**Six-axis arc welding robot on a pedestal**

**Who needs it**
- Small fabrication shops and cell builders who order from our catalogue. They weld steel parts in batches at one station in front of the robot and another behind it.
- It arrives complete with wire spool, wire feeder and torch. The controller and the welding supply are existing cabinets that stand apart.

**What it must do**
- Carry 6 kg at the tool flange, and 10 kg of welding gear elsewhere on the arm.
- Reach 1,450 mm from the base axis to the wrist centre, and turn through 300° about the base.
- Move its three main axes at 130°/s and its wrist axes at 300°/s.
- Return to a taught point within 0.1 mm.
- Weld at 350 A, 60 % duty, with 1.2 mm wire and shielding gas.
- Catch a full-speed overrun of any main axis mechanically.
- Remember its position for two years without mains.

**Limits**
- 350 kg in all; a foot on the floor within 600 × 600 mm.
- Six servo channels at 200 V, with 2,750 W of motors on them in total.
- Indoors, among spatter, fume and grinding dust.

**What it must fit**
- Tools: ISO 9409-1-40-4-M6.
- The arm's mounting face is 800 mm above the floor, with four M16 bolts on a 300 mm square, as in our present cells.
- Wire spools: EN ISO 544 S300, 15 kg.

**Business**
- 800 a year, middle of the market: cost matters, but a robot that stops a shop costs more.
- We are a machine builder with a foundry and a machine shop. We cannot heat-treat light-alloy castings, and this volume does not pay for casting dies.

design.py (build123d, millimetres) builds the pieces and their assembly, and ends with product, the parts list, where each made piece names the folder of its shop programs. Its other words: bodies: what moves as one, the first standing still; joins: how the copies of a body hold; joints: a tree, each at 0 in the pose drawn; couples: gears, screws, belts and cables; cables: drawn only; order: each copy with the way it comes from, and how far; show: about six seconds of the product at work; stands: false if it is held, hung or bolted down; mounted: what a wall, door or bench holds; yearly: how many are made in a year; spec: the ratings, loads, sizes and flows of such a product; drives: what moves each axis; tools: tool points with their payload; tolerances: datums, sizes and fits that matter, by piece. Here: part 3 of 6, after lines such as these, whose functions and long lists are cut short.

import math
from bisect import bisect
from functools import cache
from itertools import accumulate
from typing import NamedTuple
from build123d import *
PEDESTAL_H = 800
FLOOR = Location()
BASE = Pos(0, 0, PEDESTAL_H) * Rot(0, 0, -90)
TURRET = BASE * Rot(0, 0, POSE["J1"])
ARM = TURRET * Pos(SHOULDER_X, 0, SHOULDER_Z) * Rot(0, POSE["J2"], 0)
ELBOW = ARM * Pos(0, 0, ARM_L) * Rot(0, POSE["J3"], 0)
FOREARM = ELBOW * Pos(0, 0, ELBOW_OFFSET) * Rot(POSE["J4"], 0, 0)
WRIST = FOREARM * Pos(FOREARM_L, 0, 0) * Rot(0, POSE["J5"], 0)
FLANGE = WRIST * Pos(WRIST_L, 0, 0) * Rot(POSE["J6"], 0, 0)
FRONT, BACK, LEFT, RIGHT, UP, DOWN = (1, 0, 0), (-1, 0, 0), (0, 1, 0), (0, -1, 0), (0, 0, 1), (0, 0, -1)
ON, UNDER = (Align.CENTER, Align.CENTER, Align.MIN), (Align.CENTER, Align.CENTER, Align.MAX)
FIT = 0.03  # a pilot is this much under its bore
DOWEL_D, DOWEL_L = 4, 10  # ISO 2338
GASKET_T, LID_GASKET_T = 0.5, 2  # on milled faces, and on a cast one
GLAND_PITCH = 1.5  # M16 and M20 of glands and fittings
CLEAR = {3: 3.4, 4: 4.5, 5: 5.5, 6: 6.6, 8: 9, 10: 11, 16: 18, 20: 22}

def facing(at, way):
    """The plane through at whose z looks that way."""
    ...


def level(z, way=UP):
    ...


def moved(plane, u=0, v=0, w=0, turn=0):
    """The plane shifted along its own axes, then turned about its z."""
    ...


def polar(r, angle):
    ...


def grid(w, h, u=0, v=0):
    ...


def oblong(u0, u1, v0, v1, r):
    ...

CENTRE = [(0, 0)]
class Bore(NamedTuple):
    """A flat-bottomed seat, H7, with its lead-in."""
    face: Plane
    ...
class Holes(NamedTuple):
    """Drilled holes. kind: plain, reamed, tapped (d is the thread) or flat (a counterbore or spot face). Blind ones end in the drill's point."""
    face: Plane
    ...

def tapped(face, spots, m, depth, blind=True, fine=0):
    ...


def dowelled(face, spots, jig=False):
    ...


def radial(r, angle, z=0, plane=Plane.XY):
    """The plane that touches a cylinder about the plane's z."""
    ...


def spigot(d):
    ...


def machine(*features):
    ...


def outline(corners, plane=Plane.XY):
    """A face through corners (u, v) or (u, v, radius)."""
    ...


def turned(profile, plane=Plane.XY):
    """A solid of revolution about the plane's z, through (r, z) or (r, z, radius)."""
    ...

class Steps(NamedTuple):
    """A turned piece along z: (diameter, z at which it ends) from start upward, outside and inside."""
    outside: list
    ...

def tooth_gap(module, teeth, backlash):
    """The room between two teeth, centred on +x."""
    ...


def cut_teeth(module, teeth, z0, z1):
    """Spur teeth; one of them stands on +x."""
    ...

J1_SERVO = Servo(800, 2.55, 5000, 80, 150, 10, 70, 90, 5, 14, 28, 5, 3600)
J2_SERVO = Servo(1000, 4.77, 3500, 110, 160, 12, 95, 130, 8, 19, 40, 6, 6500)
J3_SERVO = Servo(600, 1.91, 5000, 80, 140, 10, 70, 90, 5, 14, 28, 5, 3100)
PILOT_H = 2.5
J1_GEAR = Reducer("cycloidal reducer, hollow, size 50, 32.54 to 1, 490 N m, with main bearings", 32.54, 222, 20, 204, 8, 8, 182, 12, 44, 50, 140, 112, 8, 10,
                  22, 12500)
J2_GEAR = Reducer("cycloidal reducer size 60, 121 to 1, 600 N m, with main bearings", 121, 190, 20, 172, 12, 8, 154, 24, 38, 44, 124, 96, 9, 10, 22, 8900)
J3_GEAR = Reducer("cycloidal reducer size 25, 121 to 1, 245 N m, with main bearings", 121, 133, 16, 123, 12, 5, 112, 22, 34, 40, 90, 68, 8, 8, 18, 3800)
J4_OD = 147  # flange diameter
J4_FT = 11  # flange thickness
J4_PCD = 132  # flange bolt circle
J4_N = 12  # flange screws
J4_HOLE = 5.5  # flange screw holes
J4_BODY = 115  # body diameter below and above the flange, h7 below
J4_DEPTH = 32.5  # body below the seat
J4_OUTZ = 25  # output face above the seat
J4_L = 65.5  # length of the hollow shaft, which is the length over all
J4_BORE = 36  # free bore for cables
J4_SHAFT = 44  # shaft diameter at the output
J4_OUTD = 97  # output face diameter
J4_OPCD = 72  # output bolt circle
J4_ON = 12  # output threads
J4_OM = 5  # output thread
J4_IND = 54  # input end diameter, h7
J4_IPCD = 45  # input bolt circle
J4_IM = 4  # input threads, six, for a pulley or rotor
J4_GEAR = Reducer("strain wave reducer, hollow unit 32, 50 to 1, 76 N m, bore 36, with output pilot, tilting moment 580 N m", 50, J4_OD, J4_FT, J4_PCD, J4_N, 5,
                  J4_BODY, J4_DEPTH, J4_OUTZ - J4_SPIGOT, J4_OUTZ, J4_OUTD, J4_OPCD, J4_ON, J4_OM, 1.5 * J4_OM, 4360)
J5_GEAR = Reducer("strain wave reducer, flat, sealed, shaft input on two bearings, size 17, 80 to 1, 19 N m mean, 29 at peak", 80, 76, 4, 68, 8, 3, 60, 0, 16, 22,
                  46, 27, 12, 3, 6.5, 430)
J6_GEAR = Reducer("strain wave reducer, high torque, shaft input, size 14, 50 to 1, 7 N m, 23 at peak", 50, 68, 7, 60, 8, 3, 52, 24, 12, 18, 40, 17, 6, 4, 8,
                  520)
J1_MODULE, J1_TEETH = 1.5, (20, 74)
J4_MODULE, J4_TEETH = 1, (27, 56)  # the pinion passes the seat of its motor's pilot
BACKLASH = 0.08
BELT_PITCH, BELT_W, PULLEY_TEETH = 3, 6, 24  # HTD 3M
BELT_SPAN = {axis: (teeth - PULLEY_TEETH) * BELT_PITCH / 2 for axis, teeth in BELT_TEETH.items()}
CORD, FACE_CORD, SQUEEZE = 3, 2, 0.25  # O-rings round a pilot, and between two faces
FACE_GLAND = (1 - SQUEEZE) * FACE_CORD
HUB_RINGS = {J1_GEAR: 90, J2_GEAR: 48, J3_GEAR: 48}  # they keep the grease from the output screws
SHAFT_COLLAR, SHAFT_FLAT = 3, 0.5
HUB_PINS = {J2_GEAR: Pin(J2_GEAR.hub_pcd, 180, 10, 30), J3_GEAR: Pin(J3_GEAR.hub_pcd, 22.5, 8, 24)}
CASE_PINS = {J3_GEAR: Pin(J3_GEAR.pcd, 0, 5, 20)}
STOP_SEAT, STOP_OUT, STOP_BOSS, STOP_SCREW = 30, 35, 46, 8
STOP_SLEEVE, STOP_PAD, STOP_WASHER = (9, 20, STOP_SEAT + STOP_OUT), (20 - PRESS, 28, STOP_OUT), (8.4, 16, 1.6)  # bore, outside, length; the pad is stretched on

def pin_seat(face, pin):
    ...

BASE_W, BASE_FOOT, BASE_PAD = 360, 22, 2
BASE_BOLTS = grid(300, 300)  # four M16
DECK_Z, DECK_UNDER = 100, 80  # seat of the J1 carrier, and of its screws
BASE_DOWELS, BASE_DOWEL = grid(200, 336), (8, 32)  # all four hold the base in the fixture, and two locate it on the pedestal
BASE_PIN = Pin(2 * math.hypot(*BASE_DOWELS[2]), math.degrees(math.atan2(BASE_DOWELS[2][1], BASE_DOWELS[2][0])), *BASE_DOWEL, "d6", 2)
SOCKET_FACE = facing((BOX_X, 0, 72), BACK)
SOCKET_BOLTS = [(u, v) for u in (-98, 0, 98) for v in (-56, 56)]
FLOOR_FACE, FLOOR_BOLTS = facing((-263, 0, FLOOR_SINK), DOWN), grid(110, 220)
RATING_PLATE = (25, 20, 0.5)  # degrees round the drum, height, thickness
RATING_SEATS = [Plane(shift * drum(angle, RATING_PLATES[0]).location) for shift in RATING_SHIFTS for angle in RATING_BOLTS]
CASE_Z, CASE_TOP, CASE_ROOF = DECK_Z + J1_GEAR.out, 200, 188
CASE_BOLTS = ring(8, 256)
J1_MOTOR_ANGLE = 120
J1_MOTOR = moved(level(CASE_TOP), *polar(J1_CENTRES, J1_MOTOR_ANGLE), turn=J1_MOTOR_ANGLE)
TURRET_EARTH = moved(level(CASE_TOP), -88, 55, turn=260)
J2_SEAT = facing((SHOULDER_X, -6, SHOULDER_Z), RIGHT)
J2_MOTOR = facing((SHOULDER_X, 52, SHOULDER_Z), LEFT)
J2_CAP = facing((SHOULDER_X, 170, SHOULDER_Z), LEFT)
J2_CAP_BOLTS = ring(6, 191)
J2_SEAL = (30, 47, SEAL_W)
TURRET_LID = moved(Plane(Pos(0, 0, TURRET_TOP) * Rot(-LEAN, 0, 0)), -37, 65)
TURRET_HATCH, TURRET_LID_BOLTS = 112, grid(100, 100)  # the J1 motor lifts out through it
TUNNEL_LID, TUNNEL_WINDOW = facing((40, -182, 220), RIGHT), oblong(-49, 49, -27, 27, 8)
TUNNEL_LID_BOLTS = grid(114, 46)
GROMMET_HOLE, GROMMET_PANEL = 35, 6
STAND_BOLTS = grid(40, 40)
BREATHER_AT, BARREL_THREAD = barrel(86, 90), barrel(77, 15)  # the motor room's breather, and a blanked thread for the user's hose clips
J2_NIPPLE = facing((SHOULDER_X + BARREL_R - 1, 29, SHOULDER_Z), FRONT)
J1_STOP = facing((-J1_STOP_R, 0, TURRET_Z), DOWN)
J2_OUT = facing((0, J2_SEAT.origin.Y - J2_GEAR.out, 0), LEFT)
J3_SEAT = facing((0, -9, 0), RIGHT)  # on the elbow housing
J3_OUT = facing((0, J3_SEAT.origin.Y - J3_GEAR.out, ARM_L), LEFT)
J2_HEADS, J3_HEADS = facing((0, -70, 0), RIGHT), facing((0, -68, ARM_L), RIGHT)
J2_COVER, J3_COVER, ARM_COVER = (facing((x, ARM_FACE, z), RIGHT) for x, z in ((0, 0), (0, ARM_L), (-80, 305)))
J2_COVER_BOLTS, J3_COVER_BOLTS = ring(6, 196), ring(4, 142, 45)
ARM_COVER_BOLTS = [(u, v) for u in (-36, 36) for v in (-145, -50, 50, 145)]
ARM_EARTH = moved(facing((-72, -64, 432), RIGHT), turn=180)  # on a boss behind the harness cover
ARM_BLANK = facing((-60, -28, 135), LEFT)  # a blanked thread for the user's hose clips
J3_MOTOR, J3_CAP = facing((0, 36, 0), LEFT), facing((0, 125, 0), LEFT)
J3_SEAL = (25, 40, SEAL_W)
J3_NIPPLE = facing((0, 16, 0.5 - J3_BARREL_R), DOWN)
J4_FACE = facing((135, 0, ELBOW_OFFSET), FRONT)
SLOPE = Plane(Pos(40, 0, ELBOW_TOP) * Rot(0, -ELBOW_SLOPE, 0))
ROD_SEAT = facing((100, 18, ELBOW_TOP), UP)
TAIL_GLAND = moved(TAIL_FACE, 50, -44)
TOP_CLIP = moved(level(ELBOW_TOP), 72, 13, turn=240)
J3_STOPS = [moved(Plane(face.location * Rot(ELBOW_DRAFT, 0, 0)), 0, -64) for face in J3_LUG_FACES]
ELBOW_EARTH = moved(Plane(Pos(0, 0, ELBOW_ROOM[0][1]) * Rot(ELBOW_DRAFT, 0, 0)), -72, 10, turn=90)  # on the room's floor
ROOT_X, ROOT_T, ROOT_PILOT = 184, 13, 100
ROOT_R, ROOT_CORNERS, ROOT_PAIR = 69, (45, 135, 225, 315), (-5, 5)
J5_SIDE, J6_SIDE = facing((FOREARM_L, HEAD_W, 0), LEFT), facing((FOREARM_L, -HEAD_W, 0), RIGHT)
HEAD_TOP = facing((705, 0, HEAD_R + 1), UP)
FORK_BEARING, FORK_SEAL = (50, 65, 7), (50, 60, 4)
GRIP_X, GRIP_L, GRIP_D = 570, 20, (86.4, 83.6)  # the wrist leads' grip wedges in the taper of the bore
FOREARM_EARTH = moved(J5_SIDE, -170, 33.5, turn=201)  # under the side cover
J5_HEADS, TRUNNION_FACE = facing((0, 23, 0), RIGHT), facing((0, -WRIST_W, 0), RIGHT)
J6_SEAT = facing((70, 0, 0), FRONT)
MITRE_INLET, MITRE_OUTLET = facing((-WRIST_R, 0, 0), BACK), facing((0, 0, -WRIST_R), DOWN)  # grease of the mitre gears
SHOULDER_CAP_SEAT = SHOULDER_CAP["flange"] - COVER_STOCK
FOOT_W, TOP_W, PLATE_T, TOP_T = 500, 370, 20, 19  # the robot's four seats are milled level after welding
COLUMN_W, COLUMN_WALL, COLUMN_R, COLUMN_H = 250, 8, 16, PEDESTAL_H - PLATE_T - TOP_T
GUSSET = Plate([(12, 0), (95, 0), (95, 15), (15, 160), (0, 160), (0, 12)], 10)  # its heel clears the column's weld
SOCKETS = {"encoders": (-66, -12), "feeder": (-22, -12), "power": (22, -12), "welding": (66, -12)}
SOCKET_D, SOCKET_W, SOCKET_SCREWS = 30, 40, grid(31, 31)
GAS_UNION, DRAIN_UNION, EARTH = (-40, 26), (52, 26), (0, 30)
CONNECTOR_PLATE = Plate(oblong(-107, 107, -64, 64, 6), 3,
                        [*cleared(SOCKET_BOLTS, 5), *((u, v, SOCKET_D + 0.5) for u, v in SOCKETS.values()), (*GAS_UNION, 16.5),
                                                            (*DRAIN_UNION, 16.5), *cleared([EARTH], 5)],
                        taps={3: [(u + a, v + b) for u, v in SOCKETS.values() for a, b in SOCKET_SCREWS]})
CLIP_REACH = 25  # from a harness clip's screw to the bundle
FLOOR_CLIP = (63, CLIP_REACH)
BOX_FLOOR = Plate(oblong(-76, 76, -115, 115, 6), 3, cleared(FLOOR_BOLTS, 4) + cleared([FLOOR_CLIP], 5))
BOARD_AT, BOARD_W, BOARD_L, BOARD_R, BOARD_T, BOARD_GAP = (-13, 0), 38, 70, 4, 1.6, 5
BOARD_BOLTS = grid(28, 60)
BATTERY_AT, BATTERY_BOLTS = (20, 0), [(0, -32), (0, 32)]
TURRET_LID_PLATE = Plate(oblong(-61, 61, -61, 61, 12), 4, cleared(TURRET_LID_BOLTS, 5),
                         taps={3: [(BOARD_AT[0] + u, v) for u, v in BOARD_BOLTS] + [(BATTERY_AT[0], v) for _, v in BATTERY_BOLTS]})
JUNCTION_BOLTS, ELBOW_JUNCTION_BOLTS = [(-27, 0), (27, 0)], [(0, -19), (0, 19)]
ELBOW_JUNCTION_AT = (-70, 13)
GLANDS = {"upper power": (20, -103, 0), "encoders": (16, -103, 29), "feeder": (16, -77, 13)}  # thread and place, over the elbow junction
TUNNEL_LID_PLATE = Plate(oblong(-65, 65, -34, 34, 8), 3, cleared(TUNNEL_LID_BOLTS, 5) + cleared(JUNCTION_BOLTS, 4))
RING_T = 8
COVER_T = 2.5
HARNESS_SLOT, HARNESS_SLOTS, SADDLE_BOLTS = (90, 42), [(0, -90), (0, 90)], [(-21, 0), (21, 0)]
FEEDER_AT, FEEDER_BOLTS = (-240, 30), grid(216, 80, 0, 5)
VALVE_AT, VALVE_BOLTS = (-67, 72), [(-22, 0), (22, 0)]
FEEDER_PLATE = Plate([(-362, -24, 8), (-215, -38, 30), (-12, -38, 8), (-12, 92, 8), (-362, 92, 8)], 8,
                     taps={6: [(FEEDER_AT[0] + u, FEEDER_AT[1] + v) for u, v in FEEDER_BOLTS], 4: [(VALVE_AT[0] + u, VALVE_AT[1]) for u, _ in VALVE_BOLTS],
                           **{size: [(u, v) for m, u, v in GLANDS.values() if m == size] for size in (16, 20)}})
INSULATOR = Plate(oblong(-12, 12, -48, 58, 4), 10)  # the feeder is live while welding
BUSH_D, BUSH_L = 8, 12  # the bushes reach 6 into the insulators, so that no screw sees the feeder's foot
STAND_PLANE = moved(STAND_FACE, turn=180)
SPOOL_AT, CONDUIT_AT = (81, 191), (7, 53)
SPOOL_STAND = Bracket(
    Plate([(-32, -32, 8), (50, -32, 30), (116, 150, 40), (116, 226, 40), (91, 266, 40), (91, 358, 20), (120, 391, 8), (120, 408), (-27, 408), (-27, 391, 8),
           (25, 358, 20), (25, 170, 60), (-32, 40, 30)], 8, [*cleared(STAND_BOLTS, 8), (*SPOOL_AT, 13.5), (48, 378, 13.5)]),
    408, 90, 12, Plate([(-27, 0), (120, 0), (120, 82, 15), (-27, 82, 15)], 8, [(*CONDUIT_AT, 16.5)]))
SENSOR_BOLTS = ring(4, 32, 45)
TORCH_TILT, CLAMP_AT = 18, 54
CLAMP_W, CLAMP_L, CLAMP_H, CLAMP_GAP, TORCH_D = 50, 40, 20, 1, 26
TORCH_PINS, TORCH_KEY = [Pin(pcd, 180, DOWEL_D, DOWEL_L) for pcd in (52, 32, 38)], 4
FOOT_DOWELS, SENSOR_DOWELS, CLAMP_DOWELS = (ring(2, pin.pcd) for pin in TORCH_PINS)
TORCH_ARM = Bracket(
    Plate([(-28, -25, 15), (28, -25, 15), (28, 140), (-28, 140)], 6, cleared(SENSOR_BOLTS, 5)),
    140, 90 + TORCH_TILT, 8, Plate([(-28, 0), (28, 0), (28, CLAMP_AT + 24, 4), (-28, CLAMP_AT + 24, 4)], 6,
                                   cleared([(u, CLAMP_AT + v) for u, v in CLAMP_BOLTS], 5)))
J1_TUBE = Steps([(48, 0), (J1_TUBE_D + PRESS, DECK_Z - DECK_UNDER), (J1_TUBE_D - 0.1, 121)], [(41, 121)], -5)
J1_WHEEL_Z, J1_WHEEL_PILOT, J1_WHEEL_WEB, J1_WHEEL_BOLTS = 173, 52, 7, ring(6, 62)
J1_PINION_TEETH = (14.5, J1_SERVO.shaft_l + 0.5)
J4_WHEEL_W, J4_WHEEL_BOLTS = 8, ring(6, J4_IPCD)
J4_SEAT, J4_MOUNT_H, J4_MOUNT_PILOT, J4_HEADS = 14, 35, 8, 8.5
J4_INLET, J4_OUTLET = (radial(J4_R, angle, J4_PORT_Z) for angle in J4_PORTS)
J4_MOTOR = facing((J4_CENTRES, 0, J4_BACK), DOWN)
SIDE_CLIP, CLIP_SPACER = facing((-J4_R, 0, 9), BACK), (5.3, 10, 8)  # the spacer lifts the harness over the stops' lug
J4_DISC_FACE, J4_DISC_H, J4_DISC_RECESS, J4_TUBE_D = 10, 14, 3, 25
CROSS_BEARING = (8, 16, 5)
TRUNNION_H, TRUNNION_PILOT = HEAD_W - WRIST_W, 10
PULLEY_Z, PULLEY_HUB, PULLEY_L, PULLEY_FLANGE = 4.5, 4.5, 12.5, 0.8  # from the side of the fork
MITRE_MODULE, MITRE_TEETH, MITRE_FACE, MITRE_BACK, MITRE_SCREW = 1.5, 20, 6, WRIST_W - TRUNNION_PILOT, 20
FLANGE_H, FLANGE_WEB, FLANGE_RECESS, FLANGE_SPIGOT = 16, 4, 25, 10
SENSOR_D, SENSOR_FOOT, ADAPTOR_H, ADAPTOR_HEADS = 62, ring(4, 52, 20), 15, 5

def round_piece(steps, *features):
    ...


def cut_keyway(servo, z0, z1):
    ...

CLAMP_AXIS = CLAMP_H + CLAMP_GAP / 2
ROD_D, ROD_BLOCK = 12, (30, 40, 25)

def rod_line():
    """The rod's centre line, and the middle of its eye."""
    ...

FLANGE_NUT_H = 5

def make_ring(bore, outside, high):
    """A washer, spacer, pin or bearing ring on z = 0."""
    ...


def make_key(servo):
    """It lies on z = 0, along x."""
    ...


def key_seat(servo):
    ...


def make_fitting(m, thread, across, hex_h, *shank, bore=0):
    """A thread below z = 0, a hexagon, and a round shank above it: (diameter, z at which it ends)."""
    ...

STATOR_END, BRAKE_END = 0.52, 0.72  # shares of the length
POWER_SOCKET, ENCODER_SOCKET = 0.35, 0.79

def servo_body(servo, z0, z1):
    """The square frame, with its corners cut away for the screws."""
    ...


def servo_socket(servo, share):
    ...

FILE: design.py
@cache
def make_stator(servo):
    end = -STATOR_END * servo.length
    with BuildPart() as stator:
        with BuildSketch():
            Rectangle(servo.frame, servo.frame)
            Circle(0.66 * servo.frame, mode=Mode.INTERSECT)
        extrude(amount=-servo.flange)
        Cylinder((servo.pilot - FIT) / 2, PILOT_H, align=ON)
        servo_body(servo, end, -servo.flange)
        servo_socket(servo, POWER_SOCKET)
        machine(Holes(level(0), servo.bolts, CLEAR[servo.screw], servo.flange), Bore(level(PILOT_H), servo.shaft + 3.1, servo.flange + PILOT_H, 0),
                Bore(level(end, DOWN), servo.frame / 2 + 1, -end - servo.flange, 0))
    return stator.part


@cache
def make_rotor(servo):
    drum = Steps([(servo.shaft, 0.5 - STATOR_END * servo.length), (servo.frame / 2, -servo.flange - 0.5), (servo.shaft + 3, SHAFT_COLLAR),
                  (servo.shaft - FIT, servo.shaft_l)],
                 start=-ENCODER_SOCKET * servo.length, lead=0.3)
    with BuildPart() as rotor:
        revolve(drum.section(), Axis.Z)
        if servo.key:
            add(key_seat(servo) * make_key(servo), mode=Mode.SUBTRACT)
            machine(shaft_thread(servo))
        else:
            cut_flat(servo.shaft, SHAFT_COLLAR + 1, servo.shaft_l)
    return rotor.part


def shaft_thread(servo):
    return tapped(level(servo.shaft_l), CENTRE, servo.key, 14)


def cut_flat(d, z0, z1):
    with Locations((d / 2 - SHAFT_FLAT, 0, z0)):
        Box(1, d, z1 - z0, align=(Align.MIN, Align.CENTER, Align.MIN), mode=Mode.SUBTRACT)


@cache
def make_brake(servo):
    with BuildPart() as brake:
        servo_body(servo, -BRAKE_END * servo.length, -STATOR_END * servo.length)
        machine(Bore(level(0), servo.shaft + 0.1, servo.length, 0))
    return brake.part


@cache
def make_encoder(servo):
    top, r = -BRAKE_END * servo.length, 0.4 * servo.frame
    with BuildPart() as encoder:
        add(turned([(0, -servo.length), (r, -servo.length, 0.06 * servo.frame), (r, top), (0, top)]))
        servo_socket(servo, ENCODER_SOCKET)
        machine(Bore(level(0), servo.shaft + 1, ENCODER_SOCKET * servo.length + 1, 0))
    return encoder.part


# ================================================================ reducers: case, output and input
J1_SLEEVE_Z, J4_SLEEVE_Z = CASE_Z - J1_WHEEL_Z, J4_OUTZ + 1 - J4_L
WAVE_D, JOURNAL = 30, (6, 5)
INPUT_STEM = {J2_SERVO: 82, J3_SERVO: 66}
CARRIER_BORES = {J1_GEAR: [(72.1, 10), (48, J1_GEAR.out - 4), (82, J1_GEAR.out)], J2_GEAR: [(J2_SEAL[0] + 1, J2_GEAR.out)],
                 J3_GEAR: [(J3_SEAL[0] + 1, J3_GEAR.out)],
                 J5_GEAR: [(WAVE_D + 0.1, 12), (JOURNAL[0] + 0.1, 13 + JOURNAL[1]), (0, J5_GEAR.out)],
                 J6_GEAR: [(WAVE_D + 0.1, 0), (JOURNAL[0] + 0.1, 1 + JOURNAL[1]), (0, J6_GEAR.out - 4), (FLANGE_SPIGOT, J6_GEAR.out)]}
END_COVER = {J1_GEAR: 2, J2_GEAR: 2, J3_GEAR: 2, J5_GEAR: CROSS_BEARING[2], J6_GEAR: CROSS_BEARING[2]}
INPUT_D = {J1_GEAR: 72, J2_GEAR: J2_SEAL[0], J3_GEAR: J3_SEAL[0], J5_GEAR: CROSS_BEARING[0], J6_GEAR: CROSS_BEARING[0]}
J1_SLEEVE_THREADS = tapped(level(J1_SLEEVE_Z, DOWN), J1_WHEEL_BOLTS, 4, 11)
J4_SLEEVE_THREADS = tapped(level(J4_SLEEVE_Z, DOWN), J4_WHEEL_BOLTS, J4_IM, 4.5)


def hub_threads(gear):
    return tapped(level(gear.out), gear.hub_bolts, gear.hub_screw, gear.hub_thread)


def make_reducer_case(gear):
    body = spigot(gear.body)
    with BuildPart() as case:
        revolve(Steps([(body, 0)] * bool(gear.back) + [(gear.flange, gear.thick), (body, gear.front)],
                      [(INPUT_D[gear] + 0.1, END_COVER[gear] - gear.back), (gear.hub + 0.1, gear.front)], -gear.back).section(), Axis.Z)
        machine(Holes(level(gear.thick), gear.bolts, CLEAR[gear.screw], gear.thick))
        if gear in CASE_PINS:
            machine(pin_seat(level(0, DOWN), CASE_PINS[gear]))
        if "cycloidal" in gear.name:  # groove of the O-ring
            add(Pos(0, 0, -gear.back / 2 - 0.7 * CORD) * make_ring(gear.body - 5, gear.body + 2, 1.4 * CORD), mode=Mode.SUBTRACT)
    return case.part


def make_reducer_output(gear):
    with BuildPart() as output:
        revolve(Steps([(spigot(gear.hub), gear.out)], CARRIER_BORES[gear], END_COVER[gear] + 0.1 - gear.back).section(), Axis.Z)
        machine(hub_threads(gear))
        if gear in HUB_PINS:
            machine(pin_seat(level(gear.out), HUB_PINS[gear]))
        if gear in HUB_RINGS:  # groove of the O-ring
            add(Pos(0, 0, gear.out - FACE_GLAND) * make_ring(HUB_RINGS[gear] - 0.8 * FACE_CORD, HUB_RINGS[gear] + 2 * FACE_CORD, FACE_GLAND),
                mode=Mode.SUBTRACT)
    return output.part


def make_j1_input():
    return round_piece(Steps([(J1_WHEEL_PILOT - FIT, J1_SLEEVE_Z), (INPUT_D[J1_GEAR], 9.9)], [(48, 9.9)], J1_SLEEVE_Z - 5, 0.3), J1_SLEEVE_THREADS)


def make_j4_housing():
    up = (Align.CENTER, Align.CENTER, Align.MIN)
    with BuildPart() as case:
        with Locations((0, 0, -J4_DEPTH)):
            Cylinder(J4_BODY / 2, J4_DEPTH + J4_GEAR.front, align=up)
        chamfer(case.edges().filter_by(GeomType.CIRCLE), 0.8)
        Cylinder(J4_OD / 2, J4_FT, align=up)
        with Locations((0, 0, J4_FT)):
            with PolarLocations(J4_PCD / 2, J4_N):
                Hole(J4_HOLE / 2, J4_FT)
        with BuildSketch(Plane.XY.offset(0.2 * J4_DEPTH - J4_DEPTH)):  # joint of the input cover
            Circle(J4_BODY / 2 + 1)
            Circle(J4_BODY / 2 - 0.4, mode=Mode.SUBTRACT)
        extrude(amount=0.5, mode=Mode.SUBTRACT)
        with Locations((0, 0, -J4_DEPTH)):
            with PolarLocations(0.43 * J4_BODY, 6, start_angle=30):  # sunk screws of the cover
                Cylinder(0.035 * J4_BODY, 4, mode=Mode.SUBTRACT)
        with Locations((0, 0, 2)):  # the output turns in here, on its rollers
            Cylinder(J4_OUTD / 2 + 0.45, J4_OUTZ, align=up, mode=Mode.SUBTRACT)
        Hole(J4_SHAFT / 2 + 0.45)
    return case.part


def make_j4_output():
    with BuildPart() as disc:
        with Locations((0, 0, 2.3)):
            Cylinder(spigot(J4_OUTD) / 2, J4_OUTZ - 2.3, align=(Align.CENTER, Align.CENTER, Align.MIN))
        chamfer(disc.edges().filter_by(GeomType.CIRCLE), 0.5)
        with Locations((0, 0, J4_OUTZ)):
            with PolarLocations(J4_OPCD / 2, J4_ON):
                Hole(J4_OM / 2, 1.5 * J4_OM)
            Cylinder(J4_SHAFT / 2 + 2.5, 2, mode=Mode.SUBTRACT)  # seat of the shaft's seal
        Hole(J4_SHAFT / 2 + 0.45)
    return disc.part


def make_j4_input_shaft():
    low, up = J4_OUTZ + 1 - J4_L, (Align.CENTER, Align.CENTER, Align.MIN)
    with BuildPart() as shaft:
        with Locations((0, 0, low)):
            Cylinder(J4_SHAFT / 2, J4_L, align=up)
            Cylinder(J4_IND / 2, -J4_DEPTH - 0.4 - low, align=up)
        with Locations((0, 0, low)):
            with PolarLocations(J4_IPCD / 2, 6):
                Cylinder(J4_IM / 2, 9, mode=Mode.SUBTRACT)
        Hole(J4_BORE / 2)
        chamfer(shaft.faces().sort_by(Axis.Z)[-1].edges(), 0.5)
        machine(Bore(level(low, DOWN), J4_BORE, 1))
    return shaft.part


def make_input_gear(servo, seal):
    """The sun shaft of a cycloidal reducer, keyed on its motor's shaft."""
    end, floor = INPUT_STEM[servo], servo.shaft_l + 0.5
    with BuildPart() as shaft:
        revolve(Steps([(seal[0], floor + 4), (servo.shaft, end - 12), (seal[0] - 4, end)], [(servo.shaft, floor), (CLEAR[servo.key], end)],
                      SHAFT_COLLAR).section(), Axis.Z)
        cut_keyway(servo, SHAFT_COLLAR, floor)
    return shaft.part


def make_wave_generator(gear, length, shoulder=0):
    """With its input shaft, which stands out of the case by length; a shoulder on it sets a gear's place."""
    tip, end, shaft = -gear.back - length, CARRIER_BORES[gear][0][1] - 0.1, INPUT_D[gear] - FIT
    collar = [(shaft, -gear.back - shoulder), (10.5, -gear.back - 0.5)] * bool(shoulder)
    with BuildPart() as generator:
        revolve(Steps([*collar, (shaft, END_COVER[gear] + 0.1 - gear.back), (WAVE_D, end), (JOURNAL[0], end + JOURNAL[1])], start=tip, lead=0.3).section(), Axis.Z)
        cut_flat(INPUT_D[gear], tip, -gear.back - shoulder)
    return generator.part


# ================================================================ belts and mitre gears of the wrist
PULLEY_R = PULLEY_TEETH * BELT_PITCH / (2 * math.pi)
BELT_LAND, BELT_BACK, BELT_TOOTH, BELT_GROOVE = 0.38, 0.8, 0.85, 1  # HTD 3M
PULLEY_THREAD = tapped(facing((8, 0, PULLEY_HUB / 2), FRONT), CENTRE, 3, 5, False)
MITRE_THREAD = tapped(facing((9, 0, MITRE_SCREW), FRONT), CENTRE, 3, 6, False)


@cache
def make_pulley():
    tip = PULLEY_R - BELT_LAND
    with BuildPart() as pulley:
        with BuildSketch(Plane.XY.offset(PULLEY_HUB + PULLEY_FLANGE)):
            Circle(tip)
            with PolarLocations(tip - 0.28, PULLEY_TEETH):
                Circle(BELT_GROOVE, mode=Mode.SUBTRACT)
        extrude(amount=PULLEY_L - PULLEY_HUB - 2 * PULLEY_FLANGE)
        with Locations((0, 0, PULLEY_HUB), (0, 0, PULLEY_L - PULLEY_FLANGE)):
            Cylinder(13, PULLEY_FLANGE, align=ON)
        Cylinder(8, PULLEY_HUB, align=ON)
        machine(Bore(level(PULLEY_L), CROSS_BEARING[0], PULLEY_L, 0), PULLEY_THREAD)
    return pulley.part


def make_belt(axis):
    """Round a pulley on the origin and one on -x."""
    span, seat = BELT_SPAN[axis], PULLEY_R - BELT_LAND - 0.28
    straight = [(-k * BELT_PITCH, side * seat) for k in range(1, round(span / BELT_PITCH)) for side in (1, -1)]
    wrapped = [polar(seat, 360 * k / PULLEY_TEETH - 90) for k in range(PULLEY_TEETH // 2 + 1)]
    with BuildPart() as belt:
        with BuildSketch():
            with Locations((-span / 2, 0)):
                SlotCenterToCenter(span, 2 * (PULLEY_R + BELT_BACK))
                SlotCenterToCenter(span, 2 * (PULLEY_R - BELT_LAND), mode=Mode.SUBTRACT)
            with Locations(*straight, *wrapped, *((-span - u, v) for u, v in wrapped)):
                Circle(BELT_TOOTH)
        extrude(amount=BELT_W)
    return belt.part


@cache
def make_mitre_gear():
    """Its cones' apex is the origin, and its hub lies on +z."""
    r, lean = MITRE_MODULE * MITRE_TEETH / 2, math.sqrt(0.5)
    cone, addendum, dedendum = r / lean, MITRE_MODULE * lean, 1.4 * MITRE_MODULE * lean
    toe = 1 - MITRE_FACE / cone
    heel = [(r - dedendum, r + dedendum), (r + addendum, r - addendum)]
    back_cone = Plane((0, 0, 2 * r), x_dir=(1, 0, -1), z_dir=(1, 0, 1))
    gap = back_cone * tooth_gap(MITRE_MODULE, MITRE_TEETH / lean, 2 * BACKLASH)
    cutter = Solid.make_loft([scale(gap, share, about=(0, 0, 0)).wire() for share in (toe - 0.05, 1.05)])
    with BuildPart() as gear:
        add(turned([(0, toe * heel[0][1]), *((toe * a, toe * b) for a, b in heel), *heel[::-1], (9, heel[0][1]), (9, MITRE_BACK - 1), (5.2, MITRE_BACK - 1),
                    (5.2, MITRE_BACK), (0, MITRE_BACK)]))
        with PolarLocations(0, MITRE_TEETH, 180 / MITRE_TEETH):
            add(cutter, mode=Mode.SUBTRACT)
        machine(Bore(level(MITRE_BACK), CROSS_BEARING[0], MITRE_BACK, 0), MITRE_THREAD)
    return gear.part


# ================================================================ electrics
SOCKET_FLANGE, SOCKET_BACK = 3, 26
TURRET_JUNCTION, ELBOW_JUNCTION = (-45, 45, 42, 12), (-52, 8, 52, 30)  # from and to along u, width, height
ELBOW_JUNCTION_WALL = (14, 49)  # thickness and height of the end that carries the plugs
PLUG_W, PLUG_L, PLUG_PITCH = 14, 16, 18
TURRET_PLUGS = {name: facing(((k % 5 - 2) * PLUG_PITCH, (0.5 - k // 5) * PLUG_PITCH, TURRET_JUNCTION[3]), UP) for k, name in enumerate(
    ("earth", "J1 encoder", "J1 motor", "J2 motor", "J2 encoder", "battery", "arm earth", "upper encoders", "lower power", "encoders"))}
ELBOW_PLUGS = {name: facing((ELBOW_JUNCTION[0], (1 - k % 3) * PLUG_PITCH, 22 + k // 3 * PLUG_PITCH), BACK) for k, name in enumerate(
    ("wrist", "J3 motor", "feeder", "J4 motor", "J4 encoder", "J3 encoder"))}
GLAND_SIZES = {20: (7, 24, 24, 10), 16: (6, 18, 21, 8)}  # thread's length, spanner, height, cable
CLIP_W, CLIP_FOOT, CLIP_H, BUSH_FLANGE = 12, 1.6, 17, 1.5
HARNESS_D, SADDLE_H, VALVE_FOOT = 30, 34, 4
SADDLE_THREADS = tapped(level(0, DOWN), SADDLE_BOLTS, 4, 10)
WRIST_LEADS = grid(8, 8)
JUNCTION_THREADS, ELBOW_JUNCTION_THREADS = (tapped(level(0, DOWN), bolts, 4, 9) for bolts in (JUNCTION_BOLTS, ELBOW_JUNCTION_BOLTS))
JUNCTION_ENTRIES = [Holes(level(0, DOWN), [(u - ELBOW_JUNCTION_AT[0], v - ELBOW_JUNCTION_AT[1])], m + 1, 2) for m, u, v in GLANDS.values()]


@cache
def make_socket(*keys):
    """Its keys stand at those angles, so that no plug fits another socket."""
    with BuildPart() as socket:
        with BuildSketch():
            RectangleRounded(SOCKET_W, SOCKET_W, 4)
        extrude(amount=SOCKET_FLANGE)
        revolve(Steps([(SOCKET_D, 22)], start=-SOCKET_BACK).section(), Axis.Z)
        machine(Holes(level(SOCKET_FLANGE), SOCKET_SCREWS, CLEAR[3], SOCKET_FLANGE), Bore(level(22), SOCKET_D - 5, 14))
        with Locations([(*polar(SOCKET_D / 2 - 3, angle), 8) for angle in keys]):
            Box(3, 3, 12, align=ON)
    return socket.part


def make_gland(m):
    thread, across, high, cable = GLAND_SIZES[m]
    return make_fitting(m, thread, across, 5, (m - 1, 9), (across - 1, high - 4), (m - 2, high), bore=cable)


def make_union():
    return make_fitting(16, 22, 19, 6, (14, 16), bore=6)


def make_harness_clip():
    """Its screw is on the origin, and the bundle runs along y."""
    with BuildPart() as clip:
        with BuildSketch(Plane.XZ):
            with Locations((-CLIP_W / 2, 0)):
                Rectangle(CLIP_REACH + CLIP_W / 2, CLIP_FOOT, align=Align.MIN)
            with Locations((CLIP_REACH, CLIP_H)):
                Circle(CLIP_H)
                Circle(HARNESS_D / 2, mode=Mode.SUBTRACT)
        extrude(amount=CLIP_W / 2, both=True)
        machine(Holes(level(CLIP_FOOT), CENTRE, 5.3, CLIP_FOOT))
    return clip.part

def make_grommet():
    rim = GROMMET_HOLE + 5
    return round_piece(Steps([(rim, -GROMMET_PANEL), (GROMMET_HOLE, 0), (rim, 2.5)], [(HARNESS_D, 2.5)], -GROMMET_PANEL - 2.5, 0))


def make_slot_grommet():
    length, width = HARNESS_SLOT
    with BuildPart() as grommet:
        for z, high, more in ((-1.5, 1.5, 8), (0, COVER_T, 0), (COVER_T, 1.5, 8)):
            with BuildSketch(Plane.XY.offset(z)):
                SlotOverall(length + more, width + more, 90)
                SlotOverall(length - 3, width - 3, 90, mode=Mode.SUBTRACT)
            extrude(amount=high)
    return grommet.part


def make_insulating_bush():
    return round_piece(Steps([(BUSH_D - 0.1, 0), (15, BUSH_FLANGE)], [(6.2, BUSH_FLANGE)], -BUSH_L, 0))


def make_harness_saddle():
    with BuildPart() as saddle:
        extrude(outline(oblong(-26, 26, 0, SADDLE_H + 21, 20)[1:3] + [(-26, 0), (26, 0)], Plane.XZ), 10, both=True)
        with Locations((0, 0, SADDLE_H)):
            Cylinder(HARNESS_D / 2, 20, rotation=(90, 0, 0), mode=Mode.SUBTRACT)
        Box(0.5, 20, SADDLE_H, align=ON, mode=Mode.SUBTRACT)  # it opens here, and its screws hold it shut
        machine(SADDLE_THREADS)
    return saddle.part


def make_lead_grip():
    """Slit to each hole, so that it closes round leads that have their plugs on."""
    with BuildPart() as grip:
        Cone(GRIP_D[0] / 2, GRIP_D[1] / 2, GRIP_L, align=ON)
        machine(Holes(level(GRIP_L), WRIST_LEADS, 5, GRIP_L), Holes(level(GRIP_L), CENTRE, 3, GRIP_L))
        with PolarLocations(6, 4, 45):
            Box(GRIP_D[0], 0.2, GRIP_L, align=(Align.MIN, Align.CENTER, Align.MIN), mode=Mode.SUBTRACT)
        Box(GRIP_D[0], 0.2, GRIP_L, align=(Align.MIN, Align.CENTER, Align.MIN), mode=Mode.SUBTRACT)
    return grip.part


def junction_block(u0, u1, width, high, plugs):
    extrude(outline(oblong(u0, u1, -width / 2, width / 2, 1)), high)
    with Locations(*plugs.values()):
        Box(PLUG_W, PLUG_W, PLUG_L, align=ON)


def make_turret_junction():
    with BuildPart() as block:
        junction_block(*TURRET_JUNCTION, TURRET_PLUGS)
        machine(JUNCTION_THREADS)
    return block.part


def make_elbow_junction():
    (end, _, width, _), (thick, high) = ELBOW_JUNCTION, ELBOW_JUNCTION_WALL
    with BuildPart() as block:
        extrude(outline(oblong(end, end + thick, -width / 2, width / 2, 1)), high)
        junction_block(*ELBOW_JUNCTION, ELBOW_PLUGS)
        machine(ELBOW_JUNCTION_THREADS, *JUNCTION_ENTRIES)
    return block.part


def make_battery():
    with BuildPart() as pack:
        extrude(outline(oblong(-8, 8, -37, 37, 6)), 3)
        extrude(outline(oblong(-8, 8, -26, 26, 3)), 30)
        machine(Holes(level(3), BATTERY_BOLTS, CLEAR[3], 3))
    return pack.part


def make_gas_valve():
    with BuildPart() as valve:
        extrude(outline(oblong(-28, 28, -12, 12, 6)), VALVE_FOOT)
        Box(30, 24, 24, align=ON)
        with Locations((0, 0, 24)):
            Cylinder(14, 32, align=ON)
        with Locations((0, 0, 15)):
            Cylinder(7, 50, rotation=(90, 0, 0))
        machine(Holes(level(VALVE_FOOT), VALVE_BOLTS, CLEAR[4], VALVE_FOOT))
    return valve.part


# ================================================================ wire feeder: it stands on z = 0, and the wire runs along x
FEEDER_L, FEEDER_H, FEEDER_FOOT, WIRE_H, DECK_Y = 200, 172, 6, 102, 14
ROLL_TEETH, FEED_TEETH, ROLL_AXLE = 36, 20, 10  # module 1
ROLL_X = (ROLL_TEETH + FEED_TEETH) / 2
FEED_PINION = facing((0, DECK_Y, WIRE_H - ROLL_TEETH / 2), RIGHT)
DRIVE_ROLLS = [moved(FEED_PINION, u, 0, turn=180 / ROLL_TEETH) for u in (-ROLL_X, ROLL_X)]
PRESSURE_ROLLS = [moved(FEED_PINION, u, ROLL_TEETH) for u in (-ROLL_X, ROLL_X)]
INLET, OUTLET = facing((-FEEDER_L / 2, 0, WIRE_H), BACK), facing((FEEDER_L / 2, 0, WIRE_H), FRONT)
FEEDER_THREADS = [tapped(INLET, CENTRE, 16, 18, False, GLAND_PITCH), tapped(OUTLET, CENTRE, 20, 22, False, GLAND_PITCH)]
KNOBS, HOOD_BOLTS, HOOD_T = [(-72, 0), (80, 0)], [(27, -22), (27, 48)], 4
HOOD_THREADS = tapped(level(FEEDER_H), HOOD_BOLTS, 4, 8)
BOOT_L, CONDUIT_END_L = 216, 115


def make_feeder():
    half = FEEDER_L / 2
    with BuildPart() as feeder:
        extrude(outline(oblong(-half, half, FEEDER_FOOT - 2, FEEDER_H, 10), Plane.XZ.offset(-66)), 66 + 40)
        fillet(feeder.edges().group_by(Axis.Y)[0] + feeder.edges().group_by(Axis.Y)[-1], 3)
        extrude(outline(oblong(-half - 18, half + 18, -46, 66, 6)), FEEDER_FOOT)
        extrude(outline(oblong(-58, 58, 56, 150, 16), Plane.XZ.offset(-DECK_Y)), 60, mode=Mode.SUBTRACT)  # room of the rolls
        add(turned([(0, 0), (62, 0), (62, 14, 8), (0, 14)], facing((0, 66, FEED_PINION.origin.Z), LEFT)))  # disc motor
        for roll in DRIVE_ROLLS + PRESSURE_ROLLS:
            add(turned([(0, 0), (ROLL_AXLE / 2 - FIT, 0), (ROLL_AXLE / 2 - FIT, 20.2), (9, 20.2), (9, 26), (0, 26)], roll))
        for u, v in KNOBS:  # they set the rolls' pressure
            add(turned([(0, 0), (5, 0), (5, 12), (13, 12), (13, 38, 4), (0, 38)], facing((u, v, FEEDER_H), UP)))
        machine(Holes(level(FEEDER_FOOT), FEEDER_BOLTS, BUSH_D, FEEDER_FOOT), Bore(FEED_PINION, ROLL_AXLE + 0.1, 40, 0), Holes(INLET, CENTRE, 3, FEEDER_L),
                *FEEDER_THREADS, HOOD_THREADS)
    return feeder.part


def make_feeder_hood():
    with BuildPart() as hood:
        extrude(outline(oblong(-8, 62, -43, 69, 3), level(FEEDER_H - 46)), 46 + HOOD_T)
        fillet(hood.edges().group_by(Axis.Z)[-1], 2.5)
        extrude(outline(oblong(-20, 70, -40, 66, 0), level(FEEDER_H - 50)), 50, mode=Mode.SUBTRACT)
        add(turned([(0, 0), (63, 0), (63, 15), (0, 15)], facing((0, 66, FEED_PINION.origin.Z), LEFT)), mode=Mode.SUBTRACT)
        machine(Holes(level(FEEDER_H + HOOD_T), HOOD_BOLTS, CLEAR[4], HOOD_T))
    return hood.part


def make_feed_pinion():
    with BuildPart() as pinion:
        revolve(Steps([(ROLL_AXLE, 0.2), (FEED_TEETH + 2, 8)], start=-39, lead=0).section(), Axis.Z)
        cut_teeth(1, FEED_TEETH, 0.2, 8)
    return pinion.part


def make_feed_roll():
    with BuildPart() as roll:
        revolve(Steps([(ROLL_TEETH + 2, 8), (ROLL_TEETH - 1.2, 20)], [(ROLL_AXLE, 20)], 0.2, 0).section(), Axis.Z)
        cut_teeth(1, ROLL_TEETH, 0.2, 8)
    return roll.part


def make_boot():
    return turned([(1.5, -20), (10, -20), (10, 0), (18, 0), (18, 16), (22.5, 16), (22.5, 130, 40), (14, BOOT_L), (1.5, BOOT_L)])


def make_conduit_end():
    return make_fitting(16, 16, 24, 10, (24, 70), (18, CONDUIT_END_L), bore=3)


# ================================================================ wire spool, EN ISO 544 S300: 300 across, 103 wide, bore 51.5
SPOOL_D, SPOOL_W, SPOOL_BORE, SPOOL_CORE, SPOOL_CHEEK, WIRE_D = 300, 103, 51.5, 190, 5, 248
SPINDLE_COLLAR, HUB_FLANGE, HUB_THREAD, SPINDLE_D = 8, 14, 48, 20
SPOOL_END = HUB_FLANGE + SPOOL_W
SPINDLE_THREAD = tapped(level(0, DOWN), CENTRE, 12, 22)


def make_spindle():
    """With the drag brake's spring and nut at its end"""
    return round_piece(Steps([(44, SPINDLE_COLLAR), (SPINDLE_D - 0.1, 96), (32, 124)]), SPINDLE_THREAD)


def make_spool_hub():
    return round_piece(Steps([(100, HUB_FLANGE), (SPOOL_BORE - 0.5, SPOOL_END - 1), (HUB_THREAD, SPOOL_END + 16)], [(SPINDLE_D, 96), (34, SPOOL_END + 16)],
                             SPINDLE_COLLAR))


def make_spool_nut():
    with BuildPart() as nut:
        revolve(Steps([(84, 4), (72, 16)], [(HUB_THREAD, 16)]).section(), Axis.Z)
        with Locations((0, 0, 4)), PolarLocations(40, 8):
            Cylinder(8, 12, align=ON, mode=Mode.SUBTRACT)
    return nut.part


def make_spool():
    r, core, bore, w, t = SPOOL_D / 2, SPOOL_CORE / 2, SPOOL_BORE / 2, SPOOL_W, SPOOL_CHEEK
    with BuildPart() as spool:
        add(turned([(bore, 0), (r, 0, 1), (r, t), (core, t), (core, w - t), (r, w - t), (r, w, 1), (bore, w)]))
        pocket = outline([polar(bore + 8, -22), polar(core - 6, -27), polar(core - 6, 0), polar(core - 6, 27), polar(bore + 8, 22)])
        for z in (0, w / 2 + 2):
            with Locations((0, 0, z)), PolarLocations(0, 6):
                add(Solid.extrude(pocket, (0, 0, w / 2 - 2)), mode=Mode.SUBTRACT)
    return spool.part


def make_wire_coil():
    return make_ring(SPOOL_CORE, WIRE_D, SPOOL_W - 2 * SPOOL_CHEEK)


# ================================================================ shock sensor and torch
SENSOR_BODY, SENSOR_L = 38, 64
SENSOR_THREADS = tapped(level(SENSOR_L), SENSOR_BOLTS, 5, 11)
TORCH_BACK, TORCH_FRONT, NECK_D, NECK_STRAIGHT, NECK_R, NECK_BEND, NECK_END, NOZZLE_L = 130, 75, 16, 125, 60, 31, 17, 70
NECK_TURN = [Pos(0, 0, TORCH_FRONT + NECK_STRAIGHT) * Pos(NECK_R, 0, 0) * Rot(0, share * NECK_BEND, 0) * Pos(-NECK_R, 0, 0) for share in (0, 0.5, 1)]
NOZZLE = NECK_TURN[-1] * Pos(0, 0, NECK_END)


def make_shock_sensor():
    folds = [(d, SENSOR_BODY + 3 * (k + 1)) for k, d in enumerate((36, 42) * 3)]
    with BuildPart() as sensor:
        revolve(Steps([(SENSOR_D, SENSOR_BODY), *folds, (44, SENSOR_L)]).section(), Axis.Z)
        machine(Holes(level(SENSOR_BODY), SENSOR_FOOT, CLEAR[4], SENSOR_BODY), SENSOR_THREADS, dowelled(level(0, DOWN), FOOT_DOWELS),
                dowelled(level(SENSOR_L), SENSOR_DOWELS))
    return sensor.part


def make_torch_body():
    return round_piece(Steps([(28, -90), (36, -22), (TORCH_D, 22), (32, TORCH_FRONT)], [(3, TORCH_FRONT)], -TORCH_BACK, 1),
                       dowelled(radial(TORCH_D / 2, 0), CENTRE))


def make_torch_neck():
    with BuildPart() as neck:
        with BuildLine() as line:
            Line((0, 0, TORCH_FRONT), NECK_TURN[0].position)
            ThreePointArc(*(place.position for place in NECK_TURN))
            Line(NECK_TURN[-1].position, NOZZLE.position)
        with BuildSketch(Plane.XY.offset(TORCH_FRONT)):
            Circle(NECK_D / 2)
            Circle(1.5, mode=Mode.SUBTRACT)
        sweep(path=line.line)
    return neck.part


def make_gas_nozzle():
    return turned([(NECK_D / 2, -12), (12, -12), (12, NOZZLE_L - 25), (9.5, NOZZLE_L), (8, NOZZLE_L), (10, NOZZLE_L - 25), (10, 0), (NECK_D / 2, 0)])


def make_contact_tip():
    return turned([(0.6, 0), (6, 0), (6, 28), (4, 28), (4, NOZZLE_L - 10), (2.5, NOZZLE_L - 2), (0.6, NOZZLE_L - 2)])


# Spring pin of the cable rod
SPRING_D = 4  # nominal diameter: that of the drilled hole
SPRING_L = 24  # length
SPRING_WALL = 0.8  # wall thickness
SPRING_CHAMFER = 0.75  # length of the tapered ends
SPRING_SLOT = 0.48  # slot width, fitted


def make_spring_pin():
    with BuildPart() as pin:
        with Locations((0, 0, -SPRING_L / 2)):
            Cylinder(SPRING_D / 2, SPRING_L)
            chamfer(pin.edges().filter_by(GeomType.CIRCLE), SPRING_CHAMFER, 0.5 * SPRING_WALL)
            Cylinder(SPRING_D / 2 - SPRING_WALL, SPRING_L, mode=Mode.SUBTRACT)
        with Locations((0, -SPRING_D / 2, -SPRING_L / 2)):
            Box(SPRING_SLOT, SPRING_D, SPRING_L, mode=Mode.SUBTRACT)
    return pin.part


# ================================================================ where the pieces stand
def on(frame, plane, u=0, v=0, w=0, turn=0):
    return frame * moved(plane, u, v, w, turn).location


def spread(place, spots, w=0):
    return [place * Pos(u, v, w) for u, v in spots]


FLIP = Rot(180, 0, 0)
FOOT_AT, TOP_AT = Pos(0, 0, PLATE_T), Pos(0, 0, PEDESTAL_H - TOP_T)
GUSSETS_AT = [Rot(0, 0, 90 * k) * on(FLOOR, facing((COLUMN_W / 2, GUSSET.thickness / 2, PLATE_T), RIGHT)) for k in range(4)]
SOCKET_PLATE_AT = on(BASE, SOCKET_FACE)
SOCKET_AT = {name: SOCKET_PLATE_AT * Pos(u, v, CONNECTOR_PLATE.thickness) for name, (u, v) in SOCKETS.items()}
EARTH_STUD_AT = SOCKET_PLATE_AT * Pos(*EARTH) * FLIP
EARTH_AT = EARTH_STUD_AT * Pos(0, 0, FLANGE_NUT_H) * Rot(0, 0, 90)
UNIONS_AT = spread(SOCKET_PLATE_AT, [GAS_UNION, DRAIN_UNION])
FLOOR_CLIP_AT = on(BASE, FLOOR_FACE, *FLOOR_CLIP) * FLIP * Rot(0, 0, 90)
J1_STOP_AT, J3_STOPS_AT = on(TURRET, J1_STOP), [on(ELBOW, face) for face in J3_STOPS]
BASE_DOWEL_AT, BASE_PIN_AT = BASE * Pos(*BASE_DOWELS[0], -BASE_DOWEL[1] / 2), BASE * Pos(0, 0, PLATE_T - TOP_T) * BASE_PIN.place
TUBE_BUSHES_AT = [on(BASE, level(DECK_UNDER + J1_TUBE.start, DOWN)), on(BASE, level(DECK_UNDER + J1_TUBE.inside[0][1]))]

J1_WHEEL_TURN = J1_MOTOR_ANGLE + 180 / J1_TEETH[1]
J1_GEAR_AT, J1_WHEEL_AT, J1_SERVO_AT = on(TURRET, level(CASE_Z, DOWN)), on(TURRET, level(J1_WHEEL_Z), turn=J1_WHEEL_TURN), on(TURRET, -J1_MOTOR)
J2_GEAR_AT, J2_SERVO_AT = on(TURRET, J2_SEAT), on(TURRET, -J2_MOTOR, turn=90)
J3_GEAR_AT, J3_SERVO_AT = on(ELBOW, J3_SEAT), on(ELBOW, -J3_MOTOR)
OUTPUTS_AT = {J1_GEAR: on(BASE, level(DECK_Z, DOWN)), J2_GEAR: on(ARM, -J2_OUT), J3_GEAR: on(ARM, -J3_OUT)}
HUB_RINGS_AT = {gear: place * Pos(0, 0, -FACE_GLAND / 2) for gear, place in OUTPUTS_AT.items()}
HUB_PINS_AT = {gear: OUTPUTS_AT[gear] * pin.place * FLIP for gear, pin in HUB_PINS.items()}
LID_AT, TUNNEL_LID_AT = on(TURRET, TURRET_LID, w=LID_GASKET_T), on(TURRET, TUNNEL_LID)
BOARD_PLACE, BATTERY_PLACE = LID_AT * Pos(*BOARD_AT, -BOARD_GAP) * FLIP, LID_AT * Pos(*BATTERY_AT) * FLIP
TURRET_JUNCTION_PLACE = TUNNEL_LID_AT * FLIP
STAND_AT = on(TURRET, STAND_PLANE)
STAND_WIRE = SPOOL_STAND.leg.thickness + SPOOL_STAND.radius + CONDUIT_AT[1]  # the conduit stands over the spool's middle
SPINDLE_AT, STAND_TOP = STAND_AT * Pos(*SPOOL_AT, SPOOL_STAND.leg.thickness), on(STAND_AT, SPOOL_STAND.flange_plane, *CONDUIT_AT) * FLIP

J4_MOUNT_AT = on(ELBOW, J4_FACE)
J4_GEAR_AT, J4_DISC_AT = J4_MOUNT_AT * Pos(0, 0, J4_SEAT), on(FOREARM, facing((ROOT_X - J4_DISC_FACE, 0, 0), FRONT))
J4_INPUT_AT = J4_GEAR_AT * Rot(0, 0, 180 / J4_TEETH[1])
J4_WHEEL_AT = J4_INPUT_AT * Pos(0, 0, J4_SLEEVE_Z) * FLIP
J4_SERVO_AT = on(J4_MOUNT_AT, -J4_MOTOR, turn=90)
J4_ROTOR_AT = J4_SERVO_AT * Rot(0, 0, 90)
ROOT_PLATES_AT = [J4_DISC_AT * Pos(0, 0, J4_DISC_FACE + ROOT_T) * Rot(0, 0, corner) for corner in ROOT_CORNERS]
GRIP_AT = on(FOREARM, facing((GRIP_X, 0, 0), FRONT))
SLOPE_AT, ROD_BLOCK_AT = on(ELBOW, SLOPE), on(ELBOW, ROD_SEAT)
FEEDER_PLATE_TOP = SLOPE_AT * Pos(0, 0, FEEDER_PLATE.thickness)
FEEDER_PLACE, VALVE_PLACE = FEEDER_PLATE_TOP * Pos(*FEEDER_AT, INSULATOR.thickness), FEEDER_PLATE_TOP * Pos(*VALVE_AT)
ELBOW_JUNCTION_PLACE = SLOPE_AT * Pos(*ELBOW_JUNCTION_AT) * FLIP
GLAND_AT = {name: FEEDER_PLATE_TOP * Pos(u, v) for name, (_, u, v) in GLANDS.items()} | {"tail": on(ELBOW, TAIL_GLAND)}
ELBOW_CLIPS_AT = [on(J4_MOUNT_AT, SIDE_CLIP, w=CLIP_SPACER[2], turn=90), on(ELBOW, TOP_CLIP)]
ROD_AT = ROD_BLOCK_AT * Pos(-ROD_BLOCK[0] / 2, 0, ROD_BLOCK[2] / 2)
EYE_PLACE = on(ROD_AT, facing(rod_line()[1], FRONT))

J5_SIDE_AT, J6_SIDE_AT, HEAD_TOP_AT = on(FOREARM, J5_SIDE), on(FOREARM, J6_SIDE), on(FOREARM, HEAD_TOP)
SIDE_COVERS_AT, HEAD_COVER_AT = [place * Pos(0, 0, GASKET_T) for place in (J5_SIDE_AT, J6_SIDE_AT)], HEAD_TOP_AT * Pos(0, 0, GASKET_T)
J5_SERVO_AT, J6_SERVO_AT = J5_SIDE_AT * Pos(-BELT_SPAN["J5"], 0) * Rot(0, 0, 180), J6_SIDE_AT * Pos(-BELT_SPAN["J6"], 0)
WRIST_SERVOS_AT = [J5_SERVO_AT, J6_SERVO_AT]
J5_GEAR_AT, J6_GEAR_AT = J5_SIDE_AT * Pos(0, 0, J5_GEAR.thick) * FLIP, on(WRIST, J6_SEAT)
TRUNNION_AT = on(WRIST, TRUNNION_FACE)
CROSS_AT = TRUNNION_AT * Pos(0, 0, TRUNNION_H)
CROSS_BEARINGS_AT = [TRUNNION_AT * Pos(0, 0, z) for z in (-TRUNNION_PILOT, TRUNNION_H - CROSS_BEARING[2])]
FORK_BEARING_AT = J6_SIDE_AT * Pos(0, 0, -2 - FORK_BEARING[2])
NIPPLES_AT = [on(TURRET, J2_NIPPLE), on(ELBOW, J3_NIPPLE), on(J4_MOUNT_AT, J4_INLET), on(WRIST, MITRE_INLET)]
OUTLETS_AT = [on(J4_MOUNT_AT, J4_OUTLET), on(WRIST, MITRE_OUTLET)]
PULLEYS_AT = [place * Pos(0, 0, PULLEY_Z) for place in (*WRIST_SERVOS_AT, J5_SIDE_AT, CROSS_AT)]
MITRES_AT = [on(WRIST, facing((0, 0, 0), RIGHT)), on(WRIST, facing((0, 0, 0), FRONT), turn=180 / MITRE_TEETH)]
BELT_Z = PULLEY_Z + (PULLEY_HUB + PULLEY_L - BELT_W) / 2

BONDS_AT = {body: on(frame, point, w=0.6) for body, frame, point in (
    ("turret", TURRET, TURRET_EARTH), ("elbow", ELBOW, ELBOW_EARTH), ("forearm", FOREARM, FOREARM_EARTH),
    ("lower arm", ARM, ARM_EARTH))}  # an earth lug on a toothed washer
COVER_WASHER = (4.3, 8, 0.5)  # toothed too: they earth the harness cover through its paint

TOOL = on(FLANGE, facing((0, 0, 0), FRONT))
SENSOR_AT = TOOL * Pos(0, 0, ADAPTOR_H)
TORCH_ARM_AT = SENSOR_AT * Pos(0, 0, SENSOR_L)
CLAMP_PLACE = on(TORCH_ARM_AT, TORCH_ARM.flange_plane, 0, CLAMP_AT) * FLIP
CLAMP_TOP = CLAMP_PLACE * Pos(0, 0, 2 * CLAMP_AXIS)
TORCH = CLAMP_PLACE * Plane((0, 0, CLAMP_AXIS), x_dir=DOWN, z_dir=RIGHT).location
TORCH_JOINTS = list(zip((SENSOR_AT, TORCH_ARM_AT * FLIP, CLAMP_PLACE * FLIP), TORCH_PINS))
DOWELS_AT = [*(place * Pos(pin.pcd / 2, 0, -DOWEL_L / 2) for place, pin in TORCH_JOINTS),
             CLAMP_PLACE * Pos(0, 0, CLAMP_AXIS - TORCH_D / 2 + TORCH_KEY - DOWEL_L)]


class Screws(NamedTuple):
    """Screws whose heads bear on the place's z = 0."""
    body: str
    places: list
    m: int
    length: int
    standard: str = "ISO4762"


def servo_screws(body, servo, length, *places):
    return Screws(body, [spot for place in places for spot in spread(place * Pos(0, 0, -servo.flange) * FLIP, servo.bolts)], servo.screw, length)


def set_screw(body, place, z, m, length):
    """Its tip bears on the flat of an 8 shaft."""
    return Screws(body, [on(place, facing((CROSS_BEARING[0] / 2 - SHAFT_FLAT + length, 0, z), FRONT))], m, length, "ISO4026")


# Socket screws are class 12.9. Screws in the drives, set screws and stops are set with threadlocker, and taper threads with sealant.
BUTTON = "ISO7380"
SCREWS = {
    "Base bolt": Screws("base", spread(BASE, BASE_BOLTS, BASE_FOOT + 3), 16, 65, "ISO4017"),
    "Connector plate screw": Screws("base", spread(SOCKET_PLATE_AT, SOCKET_BOLTS, CONNECTOR_PLATE.thickness), 5, 12),
    "Box floor screw": Screws("base", spread(on(BASE, FLOOR_FACE), FLOOR_BOLTS, BOX_FLOOR.thickness), 4, 10, BUTTON),
    "Socket screw": Screws("base", [spot for place in SOCKET_AT.values() for spot in spread(place, SOCKET_SCREWS, SOCKET_FLANGE)], 3, 6),
    "Earth screw": Screws("base", [SOCKET_PLATE_AT * Pos(*EARTH, CONNECTOR_PLATE.thickness)], 5, 16),
    "Turret earth screw": Screws("turret", [BONDS_AT["turret"] * Pos(0, 0, 0.8)], 5, 8),
    "Elbow earth screw": Screws("elbow", [BONDS_AT["elbow"] * Pos(0, 0, 0.8)], 5, 8),
    "Forearm earth screw": Screws("forearm", [BONDS_AT["forearm"] * Pos(0, 0, 0.8)], 5, 8),
    "Lower arm earth screw": Screws("lower arm", [BONDS_AT["lower arm"] * Pos(0, 0, 0.8)], 5, 8),
    "Rating plate screw": Screws("base", [on(BASE, seat, w=RATING_PLATE[2]) for seat in RATING_SEATS], 3, 4, BUTTON),
    "Turret blanking screw": Screws("turret", [on(TURRET, BARREL_THREAD)], 8, 10),
    "Arm blanking screw": Screws("lower arm", [on(ARM, ARM_BLANK)], 8, 10),
    "Floor clip screw": Screws("base", [on(BASE, FLOOR_FACE, *FLOOR_CLIP, BOX_FLOOR.thickness)], 5, 12, BUTTON),
    "J1 output screw": Screws("base", spread(on(BASE, level(DECK_UNDER, DOWN)), J1_GEAR.hub_bolts), 10, 40),
    "J1 reducer screw": Screws("turret", spread(J1_GEAR_AT, J1_GEAR.bolts, J1_GEAR.thick), 8, 35),
    "Gear case screw": Screws("turret", spread(J1_GEAR_AT, CASE_BOLTS), 8, 25),
    "J1 wheel screw": Screws("J1 input", spread(J1_WHEEL_AT, J1_WHEEL_BOLTS, J1_WHEEL_WEB), 4, 16),
    "J1 shaft screw": Screws("J1 rotor", [J1_SERVO_AT * Pos(0, 0, J1_PINION_TEETH[1] + 2)], 5, 12),
    "J1 motor screw": servo_screws("turret", J1_SERVO, 16, J1_SERVO_AT),  # turned with a long key through the hatch
    "J1 stop screw": Screws("turret", [J1_STOP_AT * Pos(0, 0, STOP_OUT + STOP_WASHER[2])], STOP_SCREW, 80),
    "J2 reducer screw": Screws("turret", spread(J2_GEAR_AT, J2_GEAR.bolts, J2_GEAR.thick), 8, 35),
    "J2 motor screw": servo_screws("turret", J2_SERVO, 25, J2_SERVO_AT),
    "J2 shaft screw": Screws("J2 rotor", [J2_SERVO_AT * Pos(0, 0, INPUT_STEM[J2_SERVO] + 1)], 6, 55),
    "Shoulder cap screw": Screws("turret", spread(on(TURRET, J2_CAP), J2_CAP_BOLTS, SHOULDER_CAP_SEAT), 5, 16),
    "Turret lid screw": Screws("turret", spread(LID_AT, TURRET_LID_BOLTS, TURRET_LID_PLATE.thickness), 5, 16, BUTTON),
    "Board screw": Screws("turret", spread(BOARD_PLACE, BOARD_BOLTS, BOARD_T), 3, 10),
    "Battery screw": Screws("turret", spread(BATTERY_PLACE, BATTERY_BOLTS, 3), 3, 6),
    "Tunnel lid screw": Screws("turret", spread(TUNNEL_LID_AT, TUNNEL_LID_BOLTS, TUNNEL_LID_PLATE.thickness), 5, 12, BUTTON),
    "Turret junction screw": Screws("turret", spread(TUNNEL_LID_AT, JUNCTION_BOLTS, TUNNEL_LID_PLATE.thickness), 4, 10, BUTTON),
    "Stand screw": Screws("turret", spread(STAND_AT, STAND_BOLTS, SPOOL_STAND.leg.thickness), 8, 20),
    "Spindle bolt": Screws("turret", [STAND_AT * Pos(*SPOOL_AT) * FLIP], 12, 25, "ISO4017"),
    "J2 output screw": Screws("lower arm", spread(on(ARM, J2_HEADS), J2_GEAR.hub_bolts, RING_T), 10, 45),
    "J3 output screw": Screws("lower arm", spread(on(ARM, J3_HEADS), J3_GEAR.hub_bolts, RING_T), 8, 40),
    "Arm cover screw": Screws("lower arm", [spot for face, spots in ((J2_COVER, J2_COVER_BOLTS), (J3_COVER, J3_COVER_BOLTS))
                                            for spot in spread(on(ARM, face), spots, COVER_T)], 4, 10, BUTTON),
    "Harness cover screw": Screws("lower arm", spread(on(ARM, ARM_COVER), ARM_COVER_BOLTS, COVER_T + COVER_WASHER[2]), 4, 10, BUTTON),
    "Saddle screw": Screws("lower arm", spread(on(ARM, ARM_COVER), SADDLE_BOLTS, COVER_T), 4, 10, BUTTON),
    "J3 reducer screw": Screws("elbow", spread(J3_GEAR_AT, J3_GEAR.bolts, J3_GEAR.thick), 5, 25),

    "J3 motor screw": servo_screws("elbow", J3_SERVO, 20, J3_SERVO_AT),
